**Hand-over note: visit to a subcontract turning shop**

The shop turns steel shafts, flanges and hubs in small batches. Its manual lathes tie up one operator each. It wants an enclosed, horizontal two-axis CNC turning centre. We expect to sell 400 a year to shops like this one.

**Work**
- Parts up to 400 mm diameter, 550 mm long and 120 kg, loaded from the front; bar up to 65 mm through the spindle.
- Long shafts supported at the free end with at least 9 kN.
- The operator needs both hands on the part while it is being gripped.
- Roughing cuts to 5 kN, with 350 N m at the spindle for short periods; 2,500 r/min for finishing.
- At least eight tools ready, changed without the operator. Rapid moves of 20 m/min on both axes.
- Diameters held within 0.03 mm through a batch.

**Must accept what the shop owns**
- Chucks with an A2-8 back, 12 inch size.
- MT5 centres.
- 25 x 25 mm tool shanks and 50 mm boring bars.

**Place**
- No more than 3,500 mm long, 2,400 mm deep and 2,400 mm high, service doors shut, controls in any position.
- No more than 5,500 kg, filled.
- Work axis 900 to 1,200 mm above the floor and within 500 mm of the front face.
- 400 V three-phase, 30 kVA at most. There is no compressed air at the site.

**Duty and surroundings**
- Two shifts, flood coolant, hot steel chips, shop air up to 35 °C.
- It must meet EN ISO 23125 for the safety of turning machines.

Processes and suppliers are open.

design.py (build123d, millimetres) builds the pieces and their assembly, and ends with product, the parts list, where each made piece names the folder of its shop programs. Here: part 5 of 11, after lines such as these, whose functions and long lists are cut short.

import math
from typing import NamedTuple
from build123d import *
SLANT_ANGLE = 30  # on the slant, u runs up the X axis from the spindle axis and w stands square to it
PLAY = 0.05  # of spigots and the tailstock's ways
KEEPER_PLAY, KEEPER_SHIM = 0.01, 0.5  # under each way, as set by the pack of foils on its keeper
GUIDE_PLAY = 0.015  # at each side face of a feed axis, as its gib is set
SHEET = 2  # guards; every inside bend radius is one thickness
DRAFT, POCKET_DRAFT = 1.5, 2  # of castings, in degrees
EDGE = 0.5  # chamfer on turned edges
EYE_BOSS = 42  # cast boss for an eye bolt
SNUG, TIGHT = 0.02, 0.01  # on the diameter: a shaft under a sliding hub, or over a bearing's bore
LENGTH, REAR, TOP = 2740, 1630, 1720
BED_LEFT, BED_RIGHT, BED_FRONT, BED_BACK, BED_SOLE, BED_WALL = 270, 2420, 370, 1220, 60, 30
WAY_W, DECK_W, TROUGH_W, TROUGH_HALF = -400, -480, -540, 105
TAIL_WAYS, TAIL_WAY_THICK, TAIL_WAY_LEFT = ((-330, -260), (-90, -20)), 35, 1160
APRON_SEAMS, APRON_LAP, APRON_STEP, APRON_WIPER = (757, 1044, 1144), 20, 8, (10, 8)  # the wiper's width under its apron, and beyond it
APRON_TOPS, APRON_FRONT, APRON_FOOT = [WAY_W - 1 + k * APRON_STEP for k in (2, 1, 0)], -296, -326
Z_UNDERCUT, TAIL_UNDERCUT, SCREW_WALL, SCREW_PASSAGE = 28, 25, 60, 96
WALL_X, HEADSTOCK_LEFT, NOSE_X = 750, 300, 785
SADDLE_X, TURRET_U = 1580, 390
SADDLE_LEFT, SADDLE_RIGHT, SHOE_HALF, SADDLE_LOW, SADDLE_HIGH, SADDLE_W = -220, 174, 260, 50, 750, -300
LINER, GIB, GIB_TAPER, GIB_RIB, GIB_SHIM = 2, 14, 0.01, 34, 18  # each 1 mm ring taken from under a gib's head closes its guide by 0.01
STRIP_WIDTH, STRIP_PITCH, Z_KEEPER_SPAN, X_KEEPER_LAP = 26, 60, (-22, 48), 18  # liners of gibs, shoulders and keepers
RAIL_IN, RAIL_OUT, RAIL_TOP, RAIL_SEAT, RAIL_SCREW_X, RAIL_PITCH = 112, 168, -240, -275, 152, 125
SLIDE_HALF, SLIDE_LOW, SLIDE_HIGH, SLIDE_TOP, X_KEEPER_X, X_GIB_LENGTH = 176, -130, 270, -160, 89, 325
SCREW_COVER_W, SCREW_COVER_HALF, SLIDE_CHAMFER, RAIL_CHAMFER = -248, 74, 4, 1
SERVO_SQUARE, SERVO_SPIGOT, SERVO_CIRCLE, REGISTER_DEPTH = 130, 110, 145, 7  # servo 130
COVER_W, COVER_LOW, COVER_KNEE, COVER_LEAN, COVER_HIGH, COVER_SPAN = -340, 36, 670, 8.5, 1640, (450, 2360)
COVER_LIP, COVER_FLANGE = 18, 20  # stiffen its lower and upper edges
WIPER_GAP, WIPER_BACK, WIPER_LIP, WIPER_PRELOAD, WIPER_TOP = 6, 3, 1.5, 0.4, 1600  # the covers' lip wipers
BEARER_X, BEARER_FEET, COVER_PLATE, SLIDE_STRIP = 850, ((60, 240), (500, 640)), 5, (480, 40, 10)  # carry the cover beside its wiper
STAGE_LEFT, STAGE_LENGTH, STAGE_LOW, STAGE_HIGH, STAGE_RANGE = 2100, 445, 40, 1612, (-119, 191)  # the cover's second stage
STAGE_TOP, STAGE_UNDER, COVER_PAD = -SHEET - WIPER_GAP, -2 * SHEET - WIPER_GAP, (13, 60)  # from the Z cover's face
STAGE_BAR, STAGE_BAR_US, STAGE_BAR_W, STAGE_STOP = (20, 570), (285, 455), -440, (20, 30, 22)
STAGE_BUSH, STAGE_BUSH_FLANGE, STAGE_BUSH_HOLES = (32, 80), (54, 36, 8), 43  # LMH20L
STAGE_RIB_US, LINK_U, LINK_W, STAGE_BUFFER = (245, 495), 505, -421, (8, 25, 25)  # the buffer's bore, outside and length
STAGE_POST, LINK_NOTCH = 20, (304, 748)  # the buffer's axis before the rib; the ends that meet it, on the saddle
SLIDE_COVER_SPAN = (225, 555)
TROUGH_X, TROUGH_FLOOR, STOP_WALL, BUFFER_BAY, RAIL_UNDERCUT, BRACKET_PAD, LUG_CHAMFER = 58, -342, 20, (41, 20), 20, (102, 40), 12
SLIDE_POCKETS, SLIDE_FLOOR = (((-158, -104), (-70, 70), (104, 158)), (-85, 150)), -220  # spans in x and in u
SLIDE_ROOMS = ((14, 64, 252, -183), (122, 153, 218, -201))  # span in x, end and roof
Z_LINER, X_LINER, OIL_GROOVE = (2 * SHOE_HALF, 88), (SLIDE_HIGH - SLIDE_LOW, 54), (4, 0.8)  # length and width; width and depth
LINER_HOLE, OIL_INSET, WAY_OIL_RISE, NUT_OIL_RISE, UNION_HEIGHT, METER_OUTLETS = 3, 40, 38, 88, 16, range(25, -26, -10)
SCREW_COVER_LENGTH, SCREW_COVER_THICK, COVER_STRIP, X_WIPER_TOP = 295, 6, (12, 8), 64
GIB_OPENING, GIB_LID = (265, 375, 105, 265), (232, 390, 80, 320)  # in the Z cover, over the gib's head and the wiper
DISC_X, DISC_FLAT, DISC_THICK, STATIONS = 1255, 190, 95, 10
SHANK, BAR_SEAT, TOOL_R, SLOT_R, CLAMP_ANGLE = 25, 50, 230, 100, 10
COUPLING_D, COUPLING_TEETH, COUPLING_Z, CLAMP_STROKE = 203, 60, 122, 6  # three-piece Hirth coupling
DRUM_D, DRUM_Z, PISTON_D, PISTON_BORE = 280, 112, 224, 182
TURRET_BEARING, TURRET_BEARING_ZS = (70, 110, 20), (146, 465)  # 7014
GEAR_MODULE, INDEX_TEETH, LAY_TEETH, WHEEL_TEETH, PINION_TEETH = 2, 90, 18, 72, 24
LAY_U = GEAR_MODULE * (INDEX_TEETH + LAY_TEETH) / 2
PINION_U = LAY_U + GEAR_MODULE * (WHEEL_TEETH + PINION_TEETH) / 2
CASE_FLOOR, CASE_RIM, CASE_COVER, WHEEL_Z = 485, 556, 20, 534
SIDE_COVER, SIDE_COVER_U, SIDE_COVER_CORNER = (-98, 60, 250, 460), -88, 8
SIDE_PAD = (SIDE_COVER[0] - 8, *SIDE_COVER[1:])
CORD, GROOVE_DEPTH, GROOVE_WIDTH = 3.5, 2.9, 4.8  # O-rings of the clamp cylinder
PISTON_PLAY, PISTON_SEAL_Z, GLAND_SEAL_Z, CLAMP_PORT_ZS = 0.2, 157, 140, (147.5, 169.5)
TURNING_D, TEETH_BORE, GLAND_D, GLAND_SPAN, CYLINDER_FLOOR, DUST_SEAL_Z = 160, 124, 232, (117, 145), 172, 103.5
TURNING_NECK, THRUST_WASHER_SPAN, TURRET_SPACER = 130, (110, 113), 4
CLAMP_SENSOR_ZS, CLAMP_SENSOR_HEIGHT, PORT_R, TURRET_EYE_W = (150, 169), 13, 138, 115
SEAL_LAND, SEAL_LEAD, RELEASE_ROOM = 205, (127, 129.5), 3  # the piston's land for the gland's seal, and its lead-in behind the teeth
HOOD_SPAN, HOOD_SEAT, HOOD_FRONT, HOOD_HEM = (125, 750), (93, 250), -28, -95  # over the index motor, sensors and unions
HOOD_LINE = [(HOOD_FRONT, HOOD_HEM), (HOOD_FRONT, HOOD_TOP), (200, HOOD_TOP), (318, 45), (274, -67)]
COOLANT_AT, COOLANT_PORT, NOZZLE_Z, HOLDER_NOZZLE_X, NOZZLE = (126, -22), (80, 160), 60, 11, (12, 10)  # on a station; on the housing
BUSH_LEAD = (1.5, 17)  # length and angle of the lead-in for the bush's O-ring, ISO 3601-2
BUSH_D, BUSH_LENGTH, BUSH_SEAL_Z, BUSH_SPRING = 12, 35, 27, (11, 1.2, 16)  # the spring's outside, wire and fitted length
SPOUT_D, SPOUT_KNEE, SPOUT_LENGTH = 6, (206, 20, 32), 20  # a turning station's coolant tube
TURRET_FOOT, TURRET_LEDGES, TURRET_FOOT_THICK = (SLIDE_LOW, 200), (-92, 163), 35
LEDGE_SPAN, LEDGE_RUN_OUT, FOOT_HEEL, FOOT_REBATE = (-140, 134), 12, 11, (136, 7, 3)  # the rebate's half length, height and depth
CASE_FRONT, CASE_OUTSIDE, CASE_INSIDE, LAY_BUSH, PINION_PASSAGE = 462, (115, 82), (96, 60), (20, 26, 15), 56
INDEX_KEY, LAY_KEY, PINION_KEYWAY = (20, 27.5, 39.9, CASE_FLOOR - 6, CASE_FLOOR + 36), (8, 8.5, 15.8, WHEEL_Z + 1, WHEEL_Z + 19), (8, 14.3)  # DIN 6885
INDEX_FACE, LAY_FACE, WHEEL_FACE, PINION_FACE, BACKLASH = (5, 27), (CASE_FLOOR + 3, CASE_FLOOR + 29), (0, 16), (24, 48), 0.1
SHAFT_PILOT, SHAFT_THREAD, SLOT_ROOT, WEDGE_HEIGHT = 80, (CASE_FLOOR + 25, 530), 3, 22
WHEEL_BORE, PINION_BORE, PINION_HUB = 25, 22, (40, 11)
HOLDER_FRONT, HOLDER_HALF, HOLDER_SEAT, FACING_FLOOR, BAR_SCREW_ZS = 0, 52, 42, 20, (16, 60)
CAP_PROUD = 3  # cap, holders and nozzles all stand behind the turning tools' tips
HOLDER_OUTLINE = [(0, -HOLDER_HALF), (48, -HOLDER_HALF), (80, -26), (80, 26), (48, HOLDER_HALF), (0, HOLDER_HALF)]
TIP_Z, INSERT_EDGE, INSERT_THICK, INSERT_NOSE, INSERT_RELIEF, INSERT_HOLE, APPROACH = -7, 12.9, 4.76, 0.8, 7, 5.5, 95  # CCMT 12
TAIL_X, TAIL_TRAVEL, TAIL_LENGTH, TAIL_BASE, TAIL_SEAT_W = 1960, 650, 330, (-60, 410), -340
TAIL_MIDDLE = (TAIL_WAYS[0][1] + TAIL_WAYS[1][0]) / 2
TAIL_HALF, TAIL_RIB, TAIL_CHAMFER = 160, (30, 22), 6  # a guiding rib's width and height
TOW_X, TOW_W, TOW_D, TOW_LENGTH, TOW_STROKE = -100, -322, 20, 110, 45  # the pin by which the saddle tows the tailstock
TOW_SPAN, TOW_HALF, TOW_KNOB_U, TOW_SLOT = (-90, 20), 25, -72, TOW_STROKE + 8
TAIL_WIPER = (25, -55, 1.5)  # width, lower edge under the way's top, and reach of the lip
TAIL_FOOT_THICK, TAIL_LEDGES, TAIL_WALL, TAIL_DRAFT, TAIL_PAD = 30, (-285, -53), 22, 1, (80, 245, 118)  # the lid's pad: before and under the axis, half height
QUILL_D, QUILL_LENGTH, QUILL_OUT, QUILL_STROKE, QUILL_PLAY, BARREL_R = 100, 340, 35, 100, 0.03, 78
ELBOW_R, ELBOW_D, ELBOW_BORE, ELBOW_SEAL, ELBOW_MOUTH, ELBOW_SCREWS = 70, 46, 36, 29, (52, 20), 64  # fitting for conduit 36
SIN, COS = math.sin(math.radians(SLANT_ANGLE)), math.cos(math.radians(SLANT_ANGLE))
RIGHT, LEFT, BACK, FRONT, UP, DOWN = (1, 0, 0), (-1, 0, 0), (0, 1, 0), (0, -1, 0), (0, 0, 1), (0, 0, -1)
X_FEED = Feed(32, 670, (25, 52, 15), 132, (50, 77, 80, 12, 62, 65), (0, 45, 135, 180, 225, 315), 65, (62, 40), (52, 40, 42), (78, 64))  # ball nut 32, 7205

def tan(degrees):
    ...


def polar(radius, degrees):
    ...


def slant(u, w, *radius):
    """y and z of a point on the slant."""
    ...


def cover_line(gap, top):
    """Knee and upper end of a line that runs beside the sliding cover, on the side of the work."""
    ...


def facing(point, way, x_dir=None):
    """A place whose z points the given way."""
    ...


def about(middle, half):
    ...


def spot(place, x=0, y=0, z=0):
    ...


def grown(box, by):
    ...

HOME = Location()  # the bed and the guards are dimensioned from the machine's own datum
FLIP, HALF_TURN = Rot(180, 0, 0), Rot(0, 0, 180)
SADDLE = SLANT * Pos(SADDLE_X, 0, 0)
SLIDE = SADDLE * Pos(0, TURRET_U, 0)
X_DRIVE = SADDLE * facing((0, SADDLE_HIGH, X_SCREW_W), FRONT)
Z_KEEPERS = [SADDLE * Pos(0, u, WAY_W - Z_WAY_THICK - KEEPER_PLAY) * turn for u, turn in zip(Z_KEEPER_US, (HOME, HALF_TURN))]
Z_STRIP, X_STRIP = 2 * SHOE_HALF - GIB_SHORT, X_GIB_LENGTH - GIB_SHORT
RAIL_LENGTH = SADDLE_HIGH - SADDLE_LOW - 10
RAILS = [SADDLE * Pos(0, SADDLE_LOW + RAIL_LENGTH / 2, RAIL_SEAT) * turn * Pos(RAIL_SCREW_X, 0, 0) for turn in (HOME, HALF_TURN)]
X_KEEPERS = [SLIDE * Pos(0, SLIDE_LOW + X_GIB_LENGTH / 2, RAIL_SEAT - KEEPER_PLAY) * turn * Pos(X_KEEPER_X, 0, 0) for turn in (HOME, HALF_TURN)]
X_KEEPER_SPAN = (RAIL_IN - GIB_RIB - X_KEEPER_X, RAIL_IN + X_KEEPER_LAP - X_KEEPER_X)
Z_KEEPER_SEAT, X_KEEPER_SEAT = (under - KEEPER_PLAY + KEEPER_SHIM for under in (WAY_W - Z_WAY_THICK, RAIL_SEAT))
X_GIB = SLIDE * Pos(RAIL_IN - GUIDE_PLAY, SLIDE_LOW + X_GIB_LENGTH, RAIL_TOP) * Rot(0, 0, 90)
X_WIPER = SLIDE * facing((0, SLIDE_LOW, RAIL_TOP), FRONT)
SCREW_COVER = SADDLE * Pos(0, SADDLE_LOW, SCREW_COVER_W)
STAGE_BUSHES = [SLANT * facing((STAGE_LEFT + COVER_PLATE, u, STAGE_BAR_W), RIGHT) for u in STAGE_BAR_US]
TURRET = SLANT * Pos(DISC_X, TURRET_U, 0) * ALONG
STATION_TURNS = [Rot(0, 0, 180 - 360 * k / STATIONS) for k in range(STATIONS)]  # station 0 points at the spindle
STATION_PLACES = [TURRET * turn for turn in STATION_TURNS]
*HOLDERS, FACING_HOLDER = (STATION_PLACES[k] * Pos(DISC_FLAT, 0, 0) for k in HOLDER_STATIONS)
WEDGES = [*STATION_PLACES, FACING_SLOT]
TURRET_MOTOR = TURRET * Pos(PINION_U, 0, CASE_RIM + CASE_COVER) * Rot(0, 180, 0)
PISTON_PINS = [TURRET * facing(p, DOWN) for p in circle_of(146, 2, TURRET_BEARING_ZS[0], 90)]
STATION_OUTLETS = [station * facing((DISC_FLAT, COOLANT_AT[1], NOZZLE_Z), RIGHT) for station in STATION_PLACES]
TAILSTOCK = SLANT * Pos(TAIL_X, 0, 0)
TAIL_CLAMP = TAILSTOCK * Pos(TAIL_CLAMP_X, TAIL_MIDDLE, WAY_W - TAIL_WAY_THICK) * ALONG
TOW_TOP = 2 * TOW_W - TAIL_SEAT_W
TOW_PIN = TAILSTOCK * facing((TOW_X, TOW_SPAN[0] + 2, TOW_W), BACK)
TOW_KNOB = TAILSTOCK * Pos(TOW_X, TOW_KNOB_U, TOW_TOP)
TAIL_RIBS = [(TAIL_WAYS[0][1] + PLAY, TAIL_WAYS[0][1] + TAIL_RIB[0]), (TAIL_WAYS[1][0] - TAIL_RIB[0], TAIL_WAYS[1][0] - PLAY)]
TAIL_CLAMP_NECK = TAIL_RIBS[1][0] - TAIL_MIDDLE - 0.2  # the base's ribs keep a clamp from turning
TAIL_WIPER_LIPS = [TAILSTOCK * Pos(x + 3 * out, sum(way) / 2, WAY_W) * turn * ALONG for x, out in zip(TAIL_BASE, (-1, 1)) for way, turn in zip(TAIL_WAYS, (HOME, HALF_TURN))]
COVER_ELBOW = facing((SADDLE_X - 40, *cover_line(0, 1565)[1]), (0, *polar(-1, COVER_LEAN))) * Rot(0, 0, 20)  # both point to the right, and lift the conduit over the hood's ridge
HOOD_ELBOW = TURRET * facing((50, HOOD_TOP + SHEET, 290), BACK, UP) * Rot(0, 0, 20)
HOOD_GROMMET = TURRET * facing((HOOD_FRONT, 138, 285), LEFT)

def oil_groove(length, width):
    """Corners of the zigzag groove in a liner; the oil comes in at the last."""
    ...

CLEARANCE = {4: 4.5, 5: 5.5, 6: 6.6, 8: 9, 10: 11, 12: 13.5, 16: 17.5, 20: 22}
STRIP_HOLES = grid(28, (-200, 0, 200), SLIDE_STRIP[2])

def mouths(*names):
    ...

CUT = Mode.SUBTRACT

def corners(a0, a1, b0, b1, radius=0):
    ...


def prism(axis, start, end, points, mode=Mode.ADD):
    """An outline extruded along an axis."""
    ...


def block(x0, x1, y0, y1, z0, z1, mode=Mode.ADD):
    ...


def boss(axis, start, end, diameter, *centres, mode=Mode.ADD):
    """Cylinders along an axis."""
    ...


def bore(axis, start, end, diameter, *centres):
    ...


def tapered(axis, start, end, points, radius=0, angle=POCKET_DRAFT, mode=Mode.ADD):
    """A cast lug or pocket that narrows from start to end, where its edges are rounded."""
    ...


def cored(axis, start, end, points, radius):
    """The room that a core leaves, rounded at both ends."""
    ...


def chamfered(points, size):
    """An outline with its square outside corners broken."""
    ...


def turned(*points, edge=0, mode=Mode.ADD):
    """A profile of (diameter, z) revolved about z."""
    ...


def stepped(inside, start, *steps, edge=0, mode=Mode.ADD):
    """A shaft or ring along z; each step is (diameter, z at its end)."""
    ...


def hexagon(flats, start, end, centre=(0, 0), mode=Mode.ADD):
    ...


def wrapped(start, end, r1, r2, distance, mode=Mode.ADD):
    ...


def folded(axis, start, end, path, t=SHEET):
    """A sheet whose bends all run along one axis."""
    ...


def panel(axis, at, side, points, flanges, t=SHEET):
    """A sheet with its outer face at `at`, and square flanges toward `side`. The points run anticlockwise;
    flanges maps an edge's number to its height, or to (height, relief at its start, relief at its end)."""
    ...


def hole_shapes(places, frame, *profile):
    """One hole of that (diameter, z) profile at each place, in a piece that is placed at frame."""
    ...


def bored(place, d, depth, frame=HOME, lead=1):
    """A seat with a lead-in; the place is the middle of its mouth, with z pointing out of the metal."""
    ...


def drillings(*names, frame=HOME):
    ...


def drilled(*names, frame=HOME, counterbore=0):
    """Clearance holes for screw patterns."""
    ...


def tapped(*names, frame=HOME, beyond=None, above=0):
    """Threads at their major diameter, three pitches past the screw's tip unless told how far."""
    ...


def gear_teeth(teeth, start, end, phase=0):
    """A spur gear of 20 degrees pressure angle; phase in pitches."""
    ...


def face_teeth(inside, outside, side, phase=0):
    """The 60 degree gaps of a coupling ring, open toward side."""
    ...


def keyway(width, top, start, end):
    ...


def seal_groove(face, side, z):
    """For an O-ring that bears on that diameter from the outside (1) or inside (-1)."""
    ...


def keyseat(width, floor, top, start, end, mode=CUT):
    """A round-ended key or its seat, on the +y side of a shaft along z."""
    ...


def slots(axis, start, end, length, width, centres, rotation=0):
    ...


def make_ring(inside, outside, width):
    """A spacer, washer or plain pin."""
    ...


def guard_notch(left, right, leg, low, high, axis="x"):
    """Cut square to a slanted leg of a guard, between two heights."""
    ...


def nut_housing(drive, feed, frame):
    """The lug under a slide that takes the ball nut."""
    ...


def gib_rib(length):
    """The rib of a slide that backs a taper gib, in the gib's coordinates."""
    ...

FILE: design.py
def liner(length, width):
    """Bonded under a slide, with the oil groove toward the way"""
    groove = oil_groove(length, width)
    with BuildPart() as strip:
        block(*about(0, length / 2), *about(0, width / 2), 0, LINER)
        with BuildSketch():
            for a, b in zip(groove, groove[1:]):
                SlotCenterPoint((Vector(a) + Vector(b)) / 2, b, OIL_GROOVE[0])
        extrude(amount=OIL_GROOVE[1], mode=CUT)
        bore("z", 0, LINER, LINER_HOLE, groove[-1])
    return strip.part


def make_z_liner():
    return liner(*Z_LINER)


def make_x_liner():
    return liner(*X_LINER)


def strip_grooves(length):
    """Ends of the slanted grooves that lead oil across a strip."""
    count, half = int(length // STRIP_PITCH), STRIP_WIDTH / 2 + OIL_GROOVE[0]
    return [[(STRIP_PITCH * (k - (count - 1) / 2) + y, y) for y in (-half, half)] for k in range(count)]


def guide_strip(length):
    """Bonded to a shoulder, gib or keeper. Oil is dosed at the way's edge above it, and runs on down to the keeper"""
    with BuildPart() as strip:
        block(*about(0, length / 2), *about(0, STRIP_WIDTH / 2), 0, LINER)
        with BuildSketch():
            for a, b in strip_grooves(length):
                SlotCenterPoint((Vector(a) + Vector(b)) / 2, b, OIL_GROOVE[0])
        extrude(amount=OIL_GROOVE[1], mode=CUT)
    return strip.part


def make_z_strip():
    return guide_strip(Z_STRIP)


def make_x_strip():
    return guide_strip(X_STRIP)


def make_z_keeper():
    with BuildPart() as keeper:
        block(*about(0, SHOE_HALF), *Z_KEEPER_SPAN, -28, 0)
        block(*about(0, SHOE_HALF), Z_KEEPER_SPAN[1] - STRIP_WIDTH, Z_KEEPER_SPAN[1], -LINER, 0, CUT)
        tapped("Z keeper screw", frame=Z_KEEPERS[0], beyond=6)
    return keeper.part


def make_x_keeper():
    with BuildPart() as keeper:
        block(*X_KEEPER_SPAN, *about(0, X_GIB_LENGTH / 2), -20, 0)
        block(X_KEEPER_SPAN[1] - STRIP_WIDTH, X_KEEPER_SPAN[1], *about(0, X_GIB_LENGTH / 2), -LINER, 0, CUT)
        tapped("X keeper screw", frame=X_KEEPERS[0])
    return keeper.part


def make_keeper_shim():
    """One at each screw of a keeper: foils of 0.01 to 0.2, cut as one pack, of which one is peeled off as the liners wear"""
    with BuildPart() as shim:
        prism("z", 0, KEEPER_SHIM, corners(-11, 11, -20, 20, 2))
        bore("z", 0, KEEPER_SHIM, CLEARANCE[12])
    return shim.part


def make_way_wiper(edges, screws, frame):
    with BuildPart() as wiper:
        prism("x", *about(0, (edges[1] - edges[0]) / 2), [(4, 0), (0, 8), (6, 6), (25, 6), (25, 0)])
        drilled(screws, frame=frame)
    return wiper.part


def make_x_rail():
    with BuildPart() as rail:
        block(RAIL_IN - RAIL_SCREW_X, RAIL_OUT - RAIL_SCREW_X, *about(0, RAIL_LENGTH / 2), 0, RAIL_TOP - RAIL_SEAT)
        chamfer(rail.edges().filter_by(Plane.XY), RAIL_CHAMFER)
        drilled("Rail screw", frame=RAILS[0], counterbore=20)
    return rail.part


def make_rail_plug():
    with BuildPart() as plug:
        turned((0, -5), (19.4, -5), (20.1, -4), (20.1, 0), (0, 0))
    return plug.part


def make_screw_cover():
    with BuildPart() as cover:
        block(*about(0, SCREW_COVER_HALF - COVER_STRIP[0]), 0, SCREW_COVER_LENGTH, 0, SCREW_COVER_THICK)
        drilled("Screw cover screw", frame=SCREW_COVER)
    return cover.part


def make_cover_strip():
    """Stiffens an edge of the screw cover, and keeps its coolant off the joint beneath."""
    width, height = COVER_STRIP
    with BuildPart() as strip:
        block(*about(0, width / 2), 0, SCREW_COVER_LENGTH, 0, height)
    return strip.part


def slide_pockets():
    """Three pockets under the turret run on as cored rooms in the upper end"""
    xs, (low, high) = SLIDE_POCKETS
    with BuildPart() as pockets:
        for across in xs:
            tapered("z", SLIDE_TOP + 6, SLIDE_FLOOR, corners(*across, low, high, 16), 10)
        for inner, outer, end, roof in SLIDE_ROOMS:
            for across in ((inner, outer), (-outer, -inner)):
                cored("y", high - 30, end, corners(*across, SLIDE_FLOOR + 1, roof, 8), 6)
    return pockets.part


def make_cross_slide():
    with BuildPart() as slide:
        block(*about(0, SLIDE_HALF), SLIDE_LOW, SLIDE_HIGH, RAIL_TOP + LINER, SLIDE_TOP)
        chamfer(slide.edges().group_by(Axis.Z)[-1].filter_by(Axis.Y), SLIDE_CHAMFER)
        block(GUIDE_PLAY + LINER - RAIL_IN, GIB_RIB - RAIL_IN, SLIDE_LOW, SLIDE_LOW + X_GIB_LENGTH, X_KEEPER_SEAT, RAIL_TOP + LINER)
        add(SLIDE.inverse() * X_GIB * gib_rib(X_GIB_LENGTH))
        add(slide_pockets(), mode=CUT)
        nut_housing(X_DRIVE, X_FEED, SLIDE)
        drillings("X way oil port", "X way oil hole", "X side oil port", "X side oil hole", "X nut oil port", "X nut oil hole", "Turret dowel seat", frame=SLIDE)
        drilled("X keeper screw", frame=SLIDE, counterbore=50)
        tapped("X gib screw", "X wiper screw", "X nut screw", "Turret hexagon bolt", "Turret bolt", "Slide cover screw", frame=SLIDE)
    return slide.part

def x_wiper_sheet(start, gap):
    """Follows the screw cover, both chip channels down to their floors, and both rails at that distance."""
    cover, strip, floor, seat = (w - RAIL_TOP for w in (SCREW_COVER_W + SCREW_COVER_THICK, SCREW_COVER_W + COVER_STRIP[1], SADDLE_W, RAIL_SEAT))
    inner, wall, undercut = SCREW_COVER_HALF - COVER_STRIP[0] - gap, SCREW_COVER_HALF + gap, RAIL_IN + RAIL_UNDERCUT - gap
    half = [(inner, cover + gap), (inner, strip + gap), (wall, strip + gap), (wall, floor + gap), (undercut, floor + gap), (undercut, seat - gap), (RAIL_IN - gap, seat - gap)]
    half += [(RAIL_IN - gap, gap), (RAIL_OUT + gap, gap), (RAIL_OUT + gap, seat), (SLIDE_HALF, seat), (SLIDE_HALF, X_WIPER_TOP)]
    with BuildPart() as wiper:
        prism("z", start, start + 3, half + [(-x, y) for x, y in half[::-1]])
        drilled("X wiper screw", frame=X_WIPER)
    return wiper.part


def make_x_wiper():
    return x_wiper_sheet(0, 0)


def make_x_wiper_plate():
    return x_wiper_sheet(3, 1.5)


def cover_opening(left, right, w):
    """Up to the height w, where it is cut square to the upright leaf."""
    top = cover_line(0, TOP)[0][1] + (w - COVER_W) * polar(1, COVER_LEAN)[0] / polar(1, SLANT_ANGLE - COVER_LEAN)[0]
    (y, z), (back, up) = cover_line(0, top)[1], polar(10, COVER_LEAN)
    prism("x", left, right, [slant(0, WAY_W), slant(1000, WAY_W), (y + back, z + up), (y - back, z - up), slant(0, w)], CUT)


def make_z_cover():
    with BuildPart() as cover:
        knee, (y, z) = cover_line(0, COVER_HIGH)
        back, up = polar(COVER_FLANGE, COVER_LEAN)
        folded("x", *COVER_SPAN, [(y + back, z + up), (y, z), knee, slant(COVER_LOW, COVER_W), slant(COVER_LOW, COVER_W - COVER_LIP)])
        cover_opening(*about(SADDLE_X, SLIDE_HALF + 3), SLIDE_TOP + 10)
        cover_opening(SADDLE_X + SADDLE_LEFT - 3, SADDLE_X, SADDLE_W + 4)
        add(SADDLE * prism("z", COVER_W - SHEET, COVER_W, corners(*GIB_OPENING, 10), Mode.PRIVATE), mode=CUT)
        add(hole_shapes([COVER_ELBOW], HOME, (ELBOW_BORE, -SHEET), (ELBOW_BORE, 0)), mode=CUT)
        drilled("Z cover screw", "Gib lid screw", "Cover elbow screw")
    return cover.part


def make_gib_lid():
    with BuildPart() as lid:
        prism("z", COVER_W, COVER_W + SHEET, corners(*GIB_LID, 8))
        drilled("Gib lid screw", frame=SADDLE)
    return lid.part


def make_cover_bearer():
    """Stands on the bed beside the wiper, bridges the Z drive and carries the Z cover on two slide strips"""
    ((a, b), (c, d)), gap, arch = BEARER_FEET, -SHEET - 5, WAY_W + 12
    knee, top = cover_line(gap, WIPER_TOP)
    points = [slant(*p) for p in ((a, DECK_W), (b, DECK_W), (b, arch), (c, arch), (c, DECK_W), (d, DECK_W), (d, DECK_W + 20))]
    points += [(BED_BACK + 20, knee[1] - 40), (top[0] + 40, WIPER_TOP), top, knee, slant(a, COVER_W + gap)]
    with BuildPart() as bearer:
        panel("x", BEARER_X, 1, points, {0: 42, 4: 42}, COVER_PLATE)
        drilled("Bearer screw")
        tapped("Bearer strip screw")
    return bearer.part


def make_slide_strip():
    length, width, thick = SLIDE_STRIP
    with BuildPart() as strip:
        prism("z", 0, thick, corners(0, width, *about(0, length / 2), 4))
        bore("z", 0, thick, CLEARANCE[6], *STRIP_HOLES)  # room to set it against the cover
    return strip.part


def make_cover_stage():
    """Telescopes under the Z cover. Its rib runs on two bars of the bed, and its far end on the end wall's strip"""
    with BuildPart() as stage:
        folded("x", STAGE_LEFT, STAGE_LEFT + STAGE_LENGTH, [*cover_line(STAGE_TOP, STAGE_HIGH)[::-1], slant(STAGE_LOW, COVER_W + STAGE_TOP)])
    return stage.part


def make_stage_rib():
    """Stiffens the stage and carries its bushes and buffer"""
    (low, high), sole, band, start = STAGE_RIB_US, STAGE_BAR_W - 20, STAGE_UNDER - 35, SADDLE_LOW + 5
    points = [slant(*p) for p in ((start, COVER_W + band), (low, COVER_W + band), (low, sole), (high, sole), (high, COVER_W + band))]
    points += [*cover_line(band, WIPER_TOP), *cover_line(STAGE_UNDER, WIPER_TOP)[::-1], slant(start, COVER_W + STAGE_UNDER)]
    with BuildPart() as rib:
        panel("x", STAGE_LEFT + COVER_PLATE, -1, points, {3: (42, 0, 15)}, COVER_PLATE)
        slots("x", STAGE_LEFT, STAGE_LEFT + COVER_PLATE, 64, STAGE_BAR[0] + 4, [slant(u, sole) for u in STAGE_BAR_US], 90 + SLANT_ANGLE)
        tapped("Stage bush screw")
        tapped("Stage buffer screw", beyond=0.1)
    return rib.part


def make_stage_bar():
    with BuildPart() as bar:
        stepped(0, 0, STAGE_BAR, edge=1)
        bore("z", 0, 20, 8)
    return bar.part


def make_stage_bush():
    (length, width, thick), (d, end) = STAGE_BUSH_FLANGE, STAGE_BUSH
    with BuildPart() as bush:
        stepped(STAGE_BAR[0] + 0.03, 0, (length, thick), (d, end))
        Box(length, width, 2 * end, mode=Mode.INTERSECT)
        drilled("Stage bush screw", frame=STAGE_BUSHES[0])
    return bush.part


def make_stage_link():
    """The ends of its notch push the stage away and draw it back"""
    (left, right), spine, top = LINK_NOTCH, LINK_W - 16, LINK_W + 16
    points = [(SHOE_HALF, WAY_W + 2), (SHOE_HALF + 15, WAY_W + 2), (SHOE_HALF + 15, spine - 25), (right + 20, spine - 25), (right + 20, top), (right, top), (right, spine), (left, spine)]
    points += [(left, WAY_W + 10), (SHOE_HALF + 28, WAY_W + 22), (SHOE_HALF + 28, COVER_W - 6), (SHOE_HALF, COVER_W - 6)]
    with BuildPart() as link:
        panel("y", LINK_U, 1, points, {11: 42}, COVER_PLATE)
        drilled("Stage link screw", frame=SADDLE)
    return link.part


def make_cover_pad():
    """Glued under the Z cover's end, it slides on the stage"""
    with BuildPart() as pad:
        block(*about(0, COVER_PAD[0] / 2), *about(0, COVER_PAD[1] / 2), 0, WIPER_GAP)
    return pad.part


def wiper_edge(gap, knee_radius, lip_radius=0):
    """A line beside the sliding cover; with a second radius it runs on round the drip lip."""
    knee, top = cover_line(gap, WIPER_TOP)
    lip = [slant(COVER_LOW - gap, COVER_W - COVER_LIP), slant(COVER_LOW - gap, COVER_W + gap, lip_radius)]
    return [*(lip if lip_radius else [slant(STAGE_LOW + 1, COVER_W + gap)]), (*knee, knee_radius), top]


def make_stage_wiper():
    end, seat = COVER_SPAN[1], wiper_edge(-SHEET, 2 * SHEET)[::-1]
    with BuildPart() as wiper:
        prism("x", end - 10, end, wiper_edge(-SHEET - WIPER_BACK, 2 * SHEET) + seat)
        prism("x", end - WIPER_LIP, end, wiper_edge(STAGE_TOP - WIPER_PRELOAD, SHEET + WIPER_PRELOAD) + seat)
    return wiper.part


def make_slide_cover():
    """Shuts the opening in the Z cover behind the cross slide"""
    half, low, top = SLIDE_HALF + SHEET, SADDLE_W + 8, SLIDE_TOP + SHEET
    with BuildPart() as cover:
        folded("y", *SLIDE_COVER_SPAN, [(half, low), (half, top), (-half, top), (-half, low)])
        drilled("Slide cover screw", frame=SLIDE)
    return cover.part


def make_way_guard():
    with BuildPart() as guard:
        folded("x", WALL_X + 7, BED_RIGHT - 4, [slant(14, DECK_W), slant(COVER_LOW + 8, DECK_W), slant(COVER_LOW + 8, COVER_W - 6)])
        prism("x", STAGE_LEFT + STAGE_RANGE[0] - 5, BED_RIGHT, [slant(*p) for p in corners(COVER_LOW, SADDLE_LOW, COVER_W + STAGE_UNDER - 4, COVER_W)], CUT)  # the stage laps over it
        drilled("Way guard screw")
        tapped("Right apron screw")
    return guard.part


def apron(number):
    """Stands on the deck's front edge and on the right apron, and laps over the next. The aprons are fixed, where a telescoping cover would follow the tailstock"""
    start, end, top = *APRON_SEAMS[number:number + 2], APRON_TOPS[number]
    front, rear = APRON_FRONT + number * APRON_STEP, COVER_LOW + SHEET - number * 2 * SHEET
    with BuildPart() as sheet:
        path = [(rear, APRON_TOPS[2]), (rear, top), (front, top), (front, DECK_W + SHEET), (APRON_FOOT, DECK_W + SHEET)]
        folded("x", start - number * APRON_LAP, end, [slant(*p) for p in path[number:]])
        if number:
            prism("x", start - APRON_LAP, start + 1, [slant(*p) for p in corners(APRON_FOOT - 1, front + 5, DECK_W - 1, DECK_W + 12)], CUT)
        else:
            prism("x", end - APRON_LAP - 2, end, [slant(*p) for p in corners(rear - 5, rear + 1, APRON_TOPS[2] - 1, top + 1)], CUT)  # the rear leg ends before the lap
        drilled("Apron screw")
    return sheet.part


def make_left_apron():
    return apron(0)


def make_middle_apron():
    return apron(1)


def make_right_apron():
    """Runs to the bed's right end beside the tailstock's way, over which the chips from the Z cover slide on."""
    rear, under = COVER_LOW + 8 - SHEET, APRON_TOPS[2] - SHEET
    with BuildPart() as sheet:
        folded("x", APRON_SEAMS[0], BED_RIGHT - 4, [slant(TAIL_WAYS[1][1] + 1, under), slant(rear, under), slant(rear, WAY_W + 34)])
        drilled("Right apron screw")
    return sheet.part


def make_apron_wiper():
    with BuildPart() as wiper:
        block(-APRON_WIPER[0], APRON_WIPER[1], 0, COVER_LOW - APRON_FRONT - 2 * APRON_STEP, 0, APRON_STEP - SHEET)
    return wiper.part


# ---------------------------------------------------------------- turret
def turret_body(stock=0):
    """Drum, barrel and gear case on a column, parted through the axis; stock lies on the faces that are machined."""
    (low, high), top, (front, rear) = TURRET_FOOT, SLIDE_TOP + TURRET_FOOT_THICK, about(SADDLE_X - DISC_X, SLIDE_HALF)
    sole, slope, port_z = SLIDE_TOP - stock, tan(DRAFT), COOLANT_PORT[1]
    with BuildPart(mode=Mode.PRIVATE) as case:
        wrapped(CASE_FRONT, CASE_RIM + stock, *CASE_OUTSIDE, PINION_U)
        prism("y", -200, 200, [(-300, CASE_FRONT + 300 * slope), (0, CASE_FRONT), (300, CASE_FRONT + 300 * slope), (0, CASE_FRONT - 200)], CUT)
    with BuildPart() as body:
        prism("z", front, rear, [(low, sole), (high, sole), (high, top + 3.5), (155, top + 5, 6), (155, -60, 30), (55, 70), (0, 72), (-85, 0), (-85, top + 5, 5), (low, top + 3.5)])
        tapered("x", -80, low, corners(top - 10, top + FOOT_HEEL + 2, front - 10, SADDLE_X - DISC_X + LEDGE_SPAN[0] + 8, 4))
        prism("y", sole, 80, [(low, front - low * slope, 10), (0, front), (high, front + high * slope, 10), (high, rear - high * slope, 10), (0, rear), (low, rear + low * slope, 10)], Mode.INTERSECT)
        turned((0, DRUM_Z - stock), (DRUM_D, DRUM_Z - stock), (DRUM_D, 184, 5), (190, 188, 10), (190, CASE_FLOOR), (0, CASE_FLOOR))
        add(case.part)
        tapered("x", 0, SIDE_COVER_U - stock / 3, corners(*grown(SIDE_PAD, 2.5), 10), angle=DRAFT)
        boss("y", 0, TURRET_EYE_W + stock, EYE_BOSS, (0, SADDLE_X - DISC_X))
        tapered("x", -90, -142, corners(10, COOLANT_PORT[0] + 5, *about(port_z, 18), 6))
    return body.part


def turret_rooms(reach=0):
    """The hollow of barrel and column, open below and behind the side cover"""
    floor = SLIDE_TOP - 20 - reach
    with BuildPart() as rooms:
        turned((0, 202), (150, 202, 10), (150, 442, 10), (0, 442))
        cored("z", 196, 460, [(-60, floor, 12), (130, floor, 12), (130, -68, 15), (50, 35, 15), (-60, 0, 12)], 10)
        prism("x", SIDE_COVER_U - reach, -40, corners(*grown(SIDE_COVER, -28)[:3], 420, 15))
    return rooms.part


def turret_bores():
    """The clamp cylinder and the front bearing's seat as (diameter, z), with lead-ins for the seals."""
    (front, _), (_, outside, width), step = TURRET_BEARING_ZS, TURRET_BEARING, GLAND_SPAN[1]
    cylinder = [(GLAND_D + 2, DRUM_Z), (GLAND_D, DRUM_Z + 3), (GLAND_D, step), (PISTON_D + 1.5, step), (PISTON_D, step + 2), (PISTON_D, CYLINDER_FLOOR)]
    hub = [(PISTON_BORE, CYLINDER_FLOOR), (PISTON_BORE, front + 3), (PISTON_BORE - 2, front), (outside + 2, front)]
    return [*cylinder, *hub, (outside - SNUG, front + 1), (outside - SNUG, front + width), (outside - 10, front + width)]


def ledge_outline():
    """The front bolts' seat is milled from the side, and runs out in the foot's cast ends."""
    top, (start, end) = SLIDE_TOP + TURRET_FOOT_THICK, (SADDLE_X - DISC_X + x for x in LEDGE_SPAN)
    return [(top, start, LEDGE_RUN_OUT), (top + 18, start, 5), (top + 18, end, 5), (top, end, 5)]


def rebate_outline():
    half, height, _ = FOOT_REBATE
    return corners(SLIDE_TOP - 12, SLIDE_TOP + height, *about(SADDLE_X - DISC_X, half), 3)


def make_turret_housing():
    top, (_, outside, width) = SLIDE_TOP + TURRET_FOOT_THICK, TURRET_BEARING
    with BuildPart() as housing:
        add(turret_body())
        add(turret_rooms(), mode=CUT)
        prism("x", TURRET_FOOT[0], TURRET_LEDGES[0], ledge_outline(), CUT)
        block(TURRET_LEDGES[1], TURRET_FOOT[1], top, top + 8, DRUM_Z, CASE_RIM, CUT)
        prism("x", TURRET_FOOT[0], TURRET_FOOT[0] + FOOT_REBATE[2], rebate_outline(), CUT)
        block(SIDE_COVER_U - 12, SIDE_COVER_U, *grown(SIDE_PAD, 3), CUT)
        wrapped(CASE_FLOOR, CASE_RIM, *CASE_INSIDE, PINION_U, CUT)
        turned((0, DRUM_Z), *turret_bores(), (outside - 10, CASE_FLOOR), (0, CASE_FLOOR), mode=CUT)
        bored(Pos(0, 0, CASE_FLOOR), outside - SNUG, width)
        bored(Pos(LAY_U, 0, CASE_FLOOR), LAY_BUSH[1] - SNUG, LAY_BUSH[2], lead=EDGE)
        drillings("Turret dowel hole", "Cover dowel seat", "Piston pin seat", "Turret eye", "Hood post seat", "Clamp port", "Clamp sensor", "Coolant port", "Coolant bush seat", "Ring dowel seat", frame=TURRET)
        add(hole_shapes(mouths("Coolant bush seat"), TURRET, (BUSH_D, -BUSH_LEAD[0]), (BUSH_D + 2 * BUSH_LEAD[0] * tan(BUSH_LEAD[1]), 0)), mode=CUT)
        drilled("Turret hexagon bolt", "Turret bolt", frame=TURRET)
        tapped("Coupling screw", "Gear cover screw", "Turret cover screw", frame=TURRET)
    return housing.part


def make_clamp_sensor():
    with BuildPart() as sensor:
        stepped(0, PISTON_D / 2 + 0.5 - PORT_R, (6.5, -14), (8, 0), (10, 6), (8, CLAMP_SENSOR_HEIGHT))  # ends in an M8 socket
        hexagon(13, 0, 6)
    return sensor.part


def make_coolant_bush():
    """Its spring holds it against the back of the disc"""
    with BuildPart() as bush:
        stepped(0, 0, (BUSH_D - PLAY, BUSH_LENGTH), edge=EDGE)
        bore("z", 0, BUSH_LENGTH, 6)
        stepped(9.5, BUSH_SEAL_Z - 1, (BUSH_D, BUSH_SEAL_Z + 1), mode=CUT)
    return bush.part


def make_coolant_spring():
    outside, wire, length = BUSH_SPRING
    return make_ring(outside - 2 * wire, outside, length)


def make_coolant_nozzle():
    d, length = NOZZLE
    with BuildPart() as nozzle:
        stepped(0, -length, (d + 0.1, 0), edge=EDGE)
        with Locations((0, 0, -1.5)):
            Sphere(4.5)
        bore("z", -length, length, 4)
    return nozzle.part


def make_disc_nozzle():
    """Its copper tube is bent round the shank to the rake side, and points at the tool's tip"""
    local = STATION_OUTLETS[0].inverse() * STATION_PLACES[0]
    knee, tip = Vector(spot(local, *SPOUT_KNEE)), Vector(spot(local, TOOL_R, 0, TIP_Z))
    with BuildPart() as nozzle:
        with BuildLine() as path:
            FilletPolyline((0, 0, 0), (0, 0, knee.Z), knee, knee + (tip - knee).normalized() * SPOUT_LENGTH, radius=2 * SPOUT_D)
        with BuildSketch():
            Circle(SPOUT_D / 2)
            Circle(SPOUT_D / 2 - 1, mode=CUT)
        sweep(path=path.wire())
        add(make_coolant_nozzle())
    return nozzle.part


def make_turret_side_cover():
    with BuildPart() as cover:
        prism("x", SIDE_COVER_U - SHEET, SIDE_COVER_U, chamfered(corners(*SIDE_COVER), SIDE_COVER_CORNER))
        drilled("Turret cover screw", frame=TURRET)
    return cover.part


def make_gear_cover():
    top = CASE_RIM + CASE_COVER
    with BuildPart() as cover:
        wrapped(CASE_RIM, top, *CASE_OUTSIDE, PINION_U)
        bored(facing((LAY_U, 0, CASE_RIM), DOWN), LAY_BUSH[1] - SNUG, LAY_BUSH[2], lead=EDGE)
        bore("z", CASE_RIM, top, PINION_PASSAGE, (PINION_U, 0))
        bored(Pos(PINION_U, 0, top), SERVO_SPIGOT, REGISTER_DEPTH, lead=EDGE)
        drillings("Cover dowel hole", "Grease port", frame=TURRET)
        drilled("Gear cover screw", frame=TURRET)
        tapped("Turret motor screw", frame=TURRET, beyond=8)
        tapped("Hood screw", frame=TURRET)
    return cover.part


def make_turret_hood():
    """Keeps chips and coolant off the index motor, both sensors and the clamp unions; it is open below"""
    start, back = HOOD_SPAN[0], CASE_RIM + CASE_COVER
    steps = [(DRUM_D / 2, start), (DRUM_D / 2, 196), (96, 196), (96, CASE_FRONT - 4), (CASE_OUTSIDE[0], CASE_FRONT - 4), (CASE_OUTSIDE[0], back)]
    with BuildPart() as hood:
        folded("z", *HOOD_SPAN, HOOD_LINE)
        prism("x", HOOD_FRONT - SHEET, HOOD_FRONT, [(HOOD_HEM, start), *steps, (HOOD_HEM, back)], CUT)  # follows the housing
        guard_notch(CASE_FRONT - 4, back + 12, HOOD_LINE[3:], HOOD_HEM, -20, "z")  # passes the gear case on its way down
        add(hole_shapes([HOOD_ELBOW], TURRET, (ELBOW_BORE, -SHEET), (ELBOW_BORE, 0)), mode=CUT)
        grommet_holes([HOOD_GROMMET], TURRET)
        drilled("Hood bolt", "Hood elbow screw", frame=TURRET)
    return hood.part


def make_turret_hood_end():
    """In front it fits round the drum; behind, that opening leads to the hood's screws and the grease nipple"""
    with BuildPart() as end:
        prism("z", 0, SHEET, [HOOD_LINE[0], *[(*p, SHEET) for p in HOOD_LINE[1:-1]], HOOD_LINE[-1]])
        slots("z", 0, SHEET, 2 * DRUM_D + 4, DRUM_D + 4, [(0, -DRUM_D / 2)], 90)
    return end.part


def make_fixed_ring():
    """Its lip backs the turning ring, so that the piston clamps both to the housing."""
    inside, spigot, front, tips = TURNING_D + 0.4, GLAND_D - PLAY, DISC_THICK + 2, COUPLING_Z + 2
    with BuildPart() as ring:
        stepped(TURNING_NECK + 0.4, front, (DRUM_D, DRUM_Z), (spigot, GLAND_SPAN[0]), (COUPLING_D, tips), edge=EDGE)
        bored(Pos(0, 0, tips), inside, tips - THRUST_WASHER_SPAN[0], lead=EDGE)
        seal_groove(TURNING_NECK, 1, DUST_SEAL_Z)
        face_teeth(inside, COUPLING_D, 1)
        drillings("Coolant bush hole", "Ring dowel hole", frame=TURRET)
        drilled("Coupling screw", frame=TURRET, counterbore=10)
    return ring.part


def make_turning_ring():
    tips, shoulder = COUPLING_Z + 2, THRUST_WASHER_SPAN[1]
    neck = [(SHAFT_PILOT, DISC_THICK), (TURNING_NECK, DISC_THICK), (TURNING_NECK, shoulder), (TURNING_D, shoulder)]
    with BuildPart() as ring:
        turned(*neck, (TURNING_D, tips - 2), (TURNING_D - 1.5, tips), (TEETH_BORE, tips), (TEETH_BORE, tips - 6), (SHAFT_PILOT, tips - 6), edge=EDGE)
        face_teeth(TEETH_BORE, TURNING_D, 1)
        drillings("Disc dowel hole", frame=TURRET)
        tapped("Disc screw", frame=TURRET)
    return ring.part


def make_thrust_washer():
    """Ground at assembly until the turning ring's teeth stand 0.02 above the fixed ring's"""
    return make_ring(TURNING_NECK + 1, TURNING_D + 0.3, THRUST_WASHER_SPAN[1] - THRUST_WASHER_SPAN[0])


def make_turret_spacer():
    """Ground at assembly until the released turning ring just clears its thrust washer"""
    return make_ring(TURRET_BEARING[0] + PLAY, SHAFT_PILOT - 0.5, TURRET_SPACER)


def make_o_ring(inside, cord=CORD):
    with BuildPart() as ring:
        Torus((inside + cord) / 2, cord / 2)
    return ring.part


PIN_POCKET = (12.1, 12)  # the piston slides on two pins


def make_clamp_piston():
    web, tips, outside, inside = TURRET_BEARING_ZS[0] - CLAMP_STROKE, COUPLING_Z - 2, PISTON_D - PISTON_PLAY, PISTON_BORE + PISTON_PLAY
    start, end = GLAND_SPAN[1] + RELEASE_ROOM, CYLINDER_FLOOR - CLAMP_STROKE - 2
    land = [(COUPLING_D, SEAL_LEAD[0]), (SEAL_LAND, SEAL_LEAD[1]), (SEAL_LAND, start)]
    with BuildPart() as piston:
        turned((TEETH_BORE, tips), (COUPLING_D - 1.5, tips), (COUPLING_D, tips + 2), *land, (outside, start), (outside, end), (inside, end), (inside, web), (TEETH_BORE, web), edge=EDGE)
        seal_groove(PISTON_D, -1, PISTON_SEAL_Z)
        seal_groove(PISTON_BORE, 1, PISTON_SEAL_Z)
        face_teeth(TEETH_BORE, COUPLING_D, -1, 0.5)
        bore("z", web - PIN_POCKET[1], web, PIN_POCKET[0], *[tuple((TURRET.inverse() * pin).position) for pin in PISTON_PINS])
    return piston.part


def make_piston_gland():
    with BuildPart() as gland:
        stepped(SEAL_LAND + PISTON_PLAY, GLAND_SPAN[0], (GLAND_D - PLAY, GLAND_SPAN[1]), edge=EDGE)
        seal_groove(SEAL_LAND, 1, GLAND_SEAL_Z)
        seal_groove(GLAND_D, -1, GLAND_SEAL_Z)
    return gland.part


def make_turret_shaft():
    (seat, _, width), (front, rear) = TURRET_BEARING, TURRET_BEARING_ZS
    with BuildPart() as shaft:
        stepped(0, SHANK, (128, 40), (SHAFT_PILOT - SNUG, front - TURRET_SPACER), (seat + TIGHT, front + width + 4), (seat - 3, rear - 5), (seat + TIGHT, SHAFT_THREAD[0] - 3), (seat - 3, SHAFT_THREAD[0]), (seat, SHAFT_THREAD[1]), edge=0.7)
        keyseat(*INDEX_KEY)
        drilled("Disc screw", frame=TURRET)
    return shaft.part


def make_index_gear():
    with BuildPart() as gear:
        gear_teeth(INDEX_TEETH, *INDEX_FACE)
        boss("z", 0, INDEX_FACE[0], 92)
        bored(FLIP, TURRET_BEARING[0] + SNUG, INDEX_FACE[1])
        keyway(INDEX_KEY[0], INDEX_KEY[2], 0, INDEX_FACE[1])
    return gear.part


def make_layshaft():
    journal = LAY_BUSH[0] - PLAY
    with BuildPart() as shaft:
        stepped(0, CASE_FLOOR - 14, (journal, CASE_FLOOR + 0.1), (30, WHEEL_Z), (WHEEL_BORE + TIGHT, CASE_RIM - 1), (journal, CASE_RIM + 14), edge=EDGE)
        gear_teeth(LAY_TEETH, *LAY_FACE, 0.5)
        keyseat(*LAY_KEY)
    return shaft.part


def make_lay_wheel():
    length = CASE_RIM - WHEEL_Z - 0.1
    with BuildPart() as gear:
        gear_teeth(WHEEL_TEETH, *WHEEL_FACE)
        boss("z", WHEEL_FACE[1], length, 45)
        bored(FLIP, WHEEL_BORE, length)
        keyway(LAY_KEY[0], LAY_KEY[2], 0, length)
    return gear.part


def make_motor_pinion():
    (start, end), (hub, back) = PINION_FACE, PINION_HUB
    with BuildPart() as gear:
        gear_teeth(PINION_TEETH, start, end, 0.5)
        boss("z", back, start, hub)
        bored(Pos(0, 0, back) * FLIP, PINION_BORE + SNUG, end - back)
        keyway(*PINION_KEYWAY, back, end)
        tapped("Pinion screw", frame=TURRET_MOTOR)
    return gear.part


def wedge_side(z):
    return SHANK + (SHANK - z) * tan(CLAMP_ANGLE), z


def make_turret_disc():
    with BuildPart() as disc:
        with BuildSketch():
            RegularPolygon(DISC_FLAT, STATIONS, major_radius=False, rotation=180 / STATIONS)
        extrude(amount=DISC_THICK)
        stepped(0, 0, (2 * SLOT_R, SHANK), (129, 40), (SHAFT_PILOT, DISC_THICK), mode=CUT)
        bored(facing((0, 0, 40), DOWN), SHAFT_PILOT, 2)
        slot = prism("x", SLOT_R - 10, DISC_FLAT + 1, [(-SHANK, 0), wedge_side(0), (*wedge_side(SHANK), SLOT_ROOT), (-SHANK, SHANK)], Mode.PRIVATE)  # 25 x 25 shank and its wedge
        with Locations(*STATION_TURNS):
            add(slot, mode=CUT)
        drilled("Disc screw", frame=TURRET)
        tapped("Wedge screw", "Turret cap screw", frame=TURRET)
        drillings("Holder thread", "Holder pin seat", "Station inlet", "Station outlet", "Disc dowel seat", frame=TURRET)
    return disc.part


def make_turret_cap():
    with BuildPart() as cap:
        turned((0, -CAP_PROUD), (162, -CAP_PROUD), (165, 1.5 - CAP_PROUD), (165, 0), (2 * SLOT_R - 1, 0), (2 * SLOT_R - 1, SHANK), (130, SHANK), (130, 10), (0, 10))
        drilled("Turret cap screw", frame=TURRET, counterbore=10)
    return cap.part


def make_tool_wedge():
    with BuildPart() as wedge:
        prism("x", SLOT_R + 4, DISC_FLAT - 4, [(0, 0), wedge_side(0), wedge_side(WEDGE_HEIGHT), (0, WEDGE_HEIGHT)])
        drilled("Wedge screw", frame=WEDGES[0], counterbore=12)
    return wedge.part


def make_boring_holder():
    with BuildPart() as holder:
        prism("z", HOLDER_FRONT, DISC_THICK, HOLDER_OUTLINE)
        bored(facing((TOOL_R - DISC_FLAT, 0, HOLDER_FRONT), DOWN), BAR_SEAT, DISC_THICK - HOLDER_FRONT)  # for boring bars of 50
        drillings("Holder inlet", "Holder outlet", "Holder pin hole", frame=HOLDERS[0])
        drilled("Holder screw", frame=HOLDERS[0], counterbore=40)
        tapped("Bar screw", frame=HOLDERS[0])
    return holder.part


def make_facing_holder():
    """Holds a 25 x 25 shank along the spindle's axis, by the same wedge as the disc."""
    slot = [(FACING_FLOOR + SHANK - z, y) for y, z in ((-SHANK, 0), wedge_side(0), wedge_side(SHANK), (-SHANK, SHANK))]
    with BuildPart() as holder:
        block(0, HOLDER_SEAT, *about(0, HOLDER_HALF), HOLDER_FRONT, DISC_THICK)
        prism("z", HOLDER_FRONT, DISC_THICK, slot, CUT)
        drillings("Holder inlet", "Holder outlet", "Holder pin hole", frame=HOLDERS[0])
        drilled("Holder screw", frame=FACING_HOLDER)
        tapped("Wedge screw", frame=FACING_HOLDER, beyond=10)
    return holder.part

def insert_corners(*nose):
    """An 80 degree rhombus in x and z, from the tool's tip."""
    tip, along, across = Vector(TOOL_R, TIP_Z), Vector(polar(INSERT_EDGE, APPROACH)), Vector(polar(INSERT_EDGE, 270 - APPROACH))
    return [(p.X, p.Y, *nose) for p in (tip, tip + along, tip + along + across, tip + across)]


INSERT_AT = [sum(values) / 4 for values in zip(*insert_corners())]


def make_turning_tool():
    front, side = TOOL_R - 1.5, TIP_Z + 1.5  # the head stands back under both cutting edges
    with BuildPart() as tool:
        prism("y", -SHANK, 0, [(SLOT_R + 2, 0), (front - 30, 0), (front - 25, side + 2), (front, side), (front - 2, 14), (front - 13, SHANK), (SLOT_R + 2, SHANK)])
        prism("z", TIP_Z, SHANK, [(front, 0), (front - SHANK * tan(INSERT_RELIEF), -SHANK), (TOOL_R, -SHANK), (TOOL_R, 0)], CUT)
        prism("y", -INSERT_THICK, 0, insert_corners(), CUT)
        boss("y", -INSERT_THICK, 0, INSERT_HOLE, INSERT_AT)  # the insert's screw
    return tool.part


def make_tool_insert():
    with BuildPart() as insert:
        tapered("y", 0, -INSERT_THICK, insert_corners(INSERT_NOSE), angle=INSERT_RELIEF)
        bore("y", -INSERT_THICK, 0, INSERT_HOLE, INSERT_AT)
    return insert.part


# ---------------------------------------------------------------- tailstock
def tailstock_pockets():
    with BuildPart() as pockets:
        for x in about(TAIL_LENGTH / 2, 76):
            tapered("z", TAIL_SEAT_W + 6, WAY_W + 34, corners(*about(x, 60), *about(TAIL_MIDDLE, 90), 20), 10)
    return pockets.part


def make_tailstock_base():
    with BuildPart() as base:
        block(*TAIL_BASE, *about(TAIL_MIDDLE, TAIL_HALF), WAY_W, TAIL_SEAT_W)
        chamfer(base.edges().group_by(Axis.Z)[-1].filter_by(Axis.Y), TAIL_CHAMFER)
        for rib in TAIL_RIBS:
            block(*TAIL_BASE, *rib, WAY_W - TAIL_RIB[1], WAY_W)
        add(tailstock_pockets(), mode=CUT)
        drillings("Tailstock dowel seat", "Way grease port", frame=TAILSTOCK)
        drilled("Tailstock clamp bolt", frame=TAILSTOCK)
        tapped("Tailstock bolt", "Tailstock wiper screw", "Tow block screw", frame=TAILSTOCK)
    return base.part


def make_tailstock_clamp():
    half = [(107, -30), (107, 0), (TAIL_CLAMP_NECK, 0, 11), (TAIL_CLAMP_NECK, 25)]
    with BuildPart() as clamp:
        prism("z", -28, 28, half + [(-u, *rest) for u, *rest in half[::-1]])
        tapped("Tailstock clamp bolt", frame=TAIL_CLAMP, beyond=10)
    return clamp.part


def make_tailstock_wiper():
    """Follows the top, the guiding and the clamping face of a way."""
    half, (width, low, reach) = (TAIL_WAYS[0][1] - TAIL_WAYS[0][0]) / 2, TAIL_WIPER
    neck = half - TAIL_UNDERCUT + 1
    with BuildPart() as wiper:
        for thick, gap in ((6, reach), (2, 0)):
            inside = [(-half, gap), (half + gap, gap), (half + gap, -TAIL_WAY_THICK - gap), (neck, -TAIL_WAY_THICK - gap)]
            prism("z", *about(0, thick / 2), [*inside, (neck, low), (half + width, low), (half + width, width), (-half, width)])
        drilled("Tailstock wiper screw", frame=TAIL_WIPER_LIPS[0])
    return wiper.part


def tow_block_outline():
    (left, right), (low, high) = about(TOW_X, TOW_HALF), TOW_SPAN
    return [(left, low, 3), (right, low, 3), (right, -46, 12), (-5, -46, 3), (-5, high, 3), (left, high, 3)]


def make_tow_block():
    """The ends of its slot stop the pin, and the knob clamps it at either."""
    with BuildPart() as guide:
        prism("z", TAIL_SEAT_W, TOW_TOP, tow_block_outline())
        bore("y", *TOW_SPAN, TOW_D, (TOW_X, TOW_W))
        slots("z", TOW_W, TOW_TOP, TOW_SLOT, CLEARANCE[8], [(TOW_X, TOW_KNOB_U + TOW_STROKE / 2)], 90)
        drilled("Tow block screw", frame=TAILSTOCK, counterbore=20)
    return guide.part


def make_tow_pin():
    with BuildPart() as pin:
        stepped(0, 0, (TOW_D - 0.1, TOW_LENGTH), edge=2)
        bore("y", -TOW_D, TOW_D, 8, (0, spot(TOW_PIN.inverse() * TOW_KNOB)[2]))
    return pin.part


def make_tow_knob():
    with BuildPart() as knob:
        stepped(0, -25, (8, 0), (16, 12), (30, 18), edge=EDGE)  # DIN 464
    return knob.part


def upright(before, under, *radius):
    """u and w of a point that lies so far before and under the spindle's axis."""
    return -before * COS - under * SIN, before * SIN - under * COS, *radius


def tailstock_drawn(points, stock=0):
    """An outline at the parting, in the middle of the length, that narrows toward both ends."""
    for end in (-stock, TAIL_LENGTH + stock):
        tapered("x", TAIL_LENGTH / 2, end, points, angle=TAIL_DRAFT)


def tailstock_casting(stock=0):
    (front, rear), sole, foot, (pad, under, half) = about(TAIL_MIDDLE, TAIL_HALF), TAIL_SEAT_W - 5.8, TAIL_SEAT_W + TAIL_FOOT_THICK + 5.8, TAIL_PAD
    barrel = [(*polar(BARREL_R / polar(1, 46.25)[0], angle), BARREL_R - 0.1) for angle in (11.25, 103.75)]
    wall = [upright(BARREL_R, under - half - 14, 8), upright(pad + 5.8, under - half, 8), upright(pad + 5.8, ((pad + 5.8) * SIN - foot) / COS, 8)]
    with BuildPart() as casting:
        tailstock_drawn([(front, foot, 6), (front, sole), (rear, sole), (rear, foot, 6), (-62, foot, 5), (-62, -224.5, 40), *barrel, *wall], stock)
    return casting.part
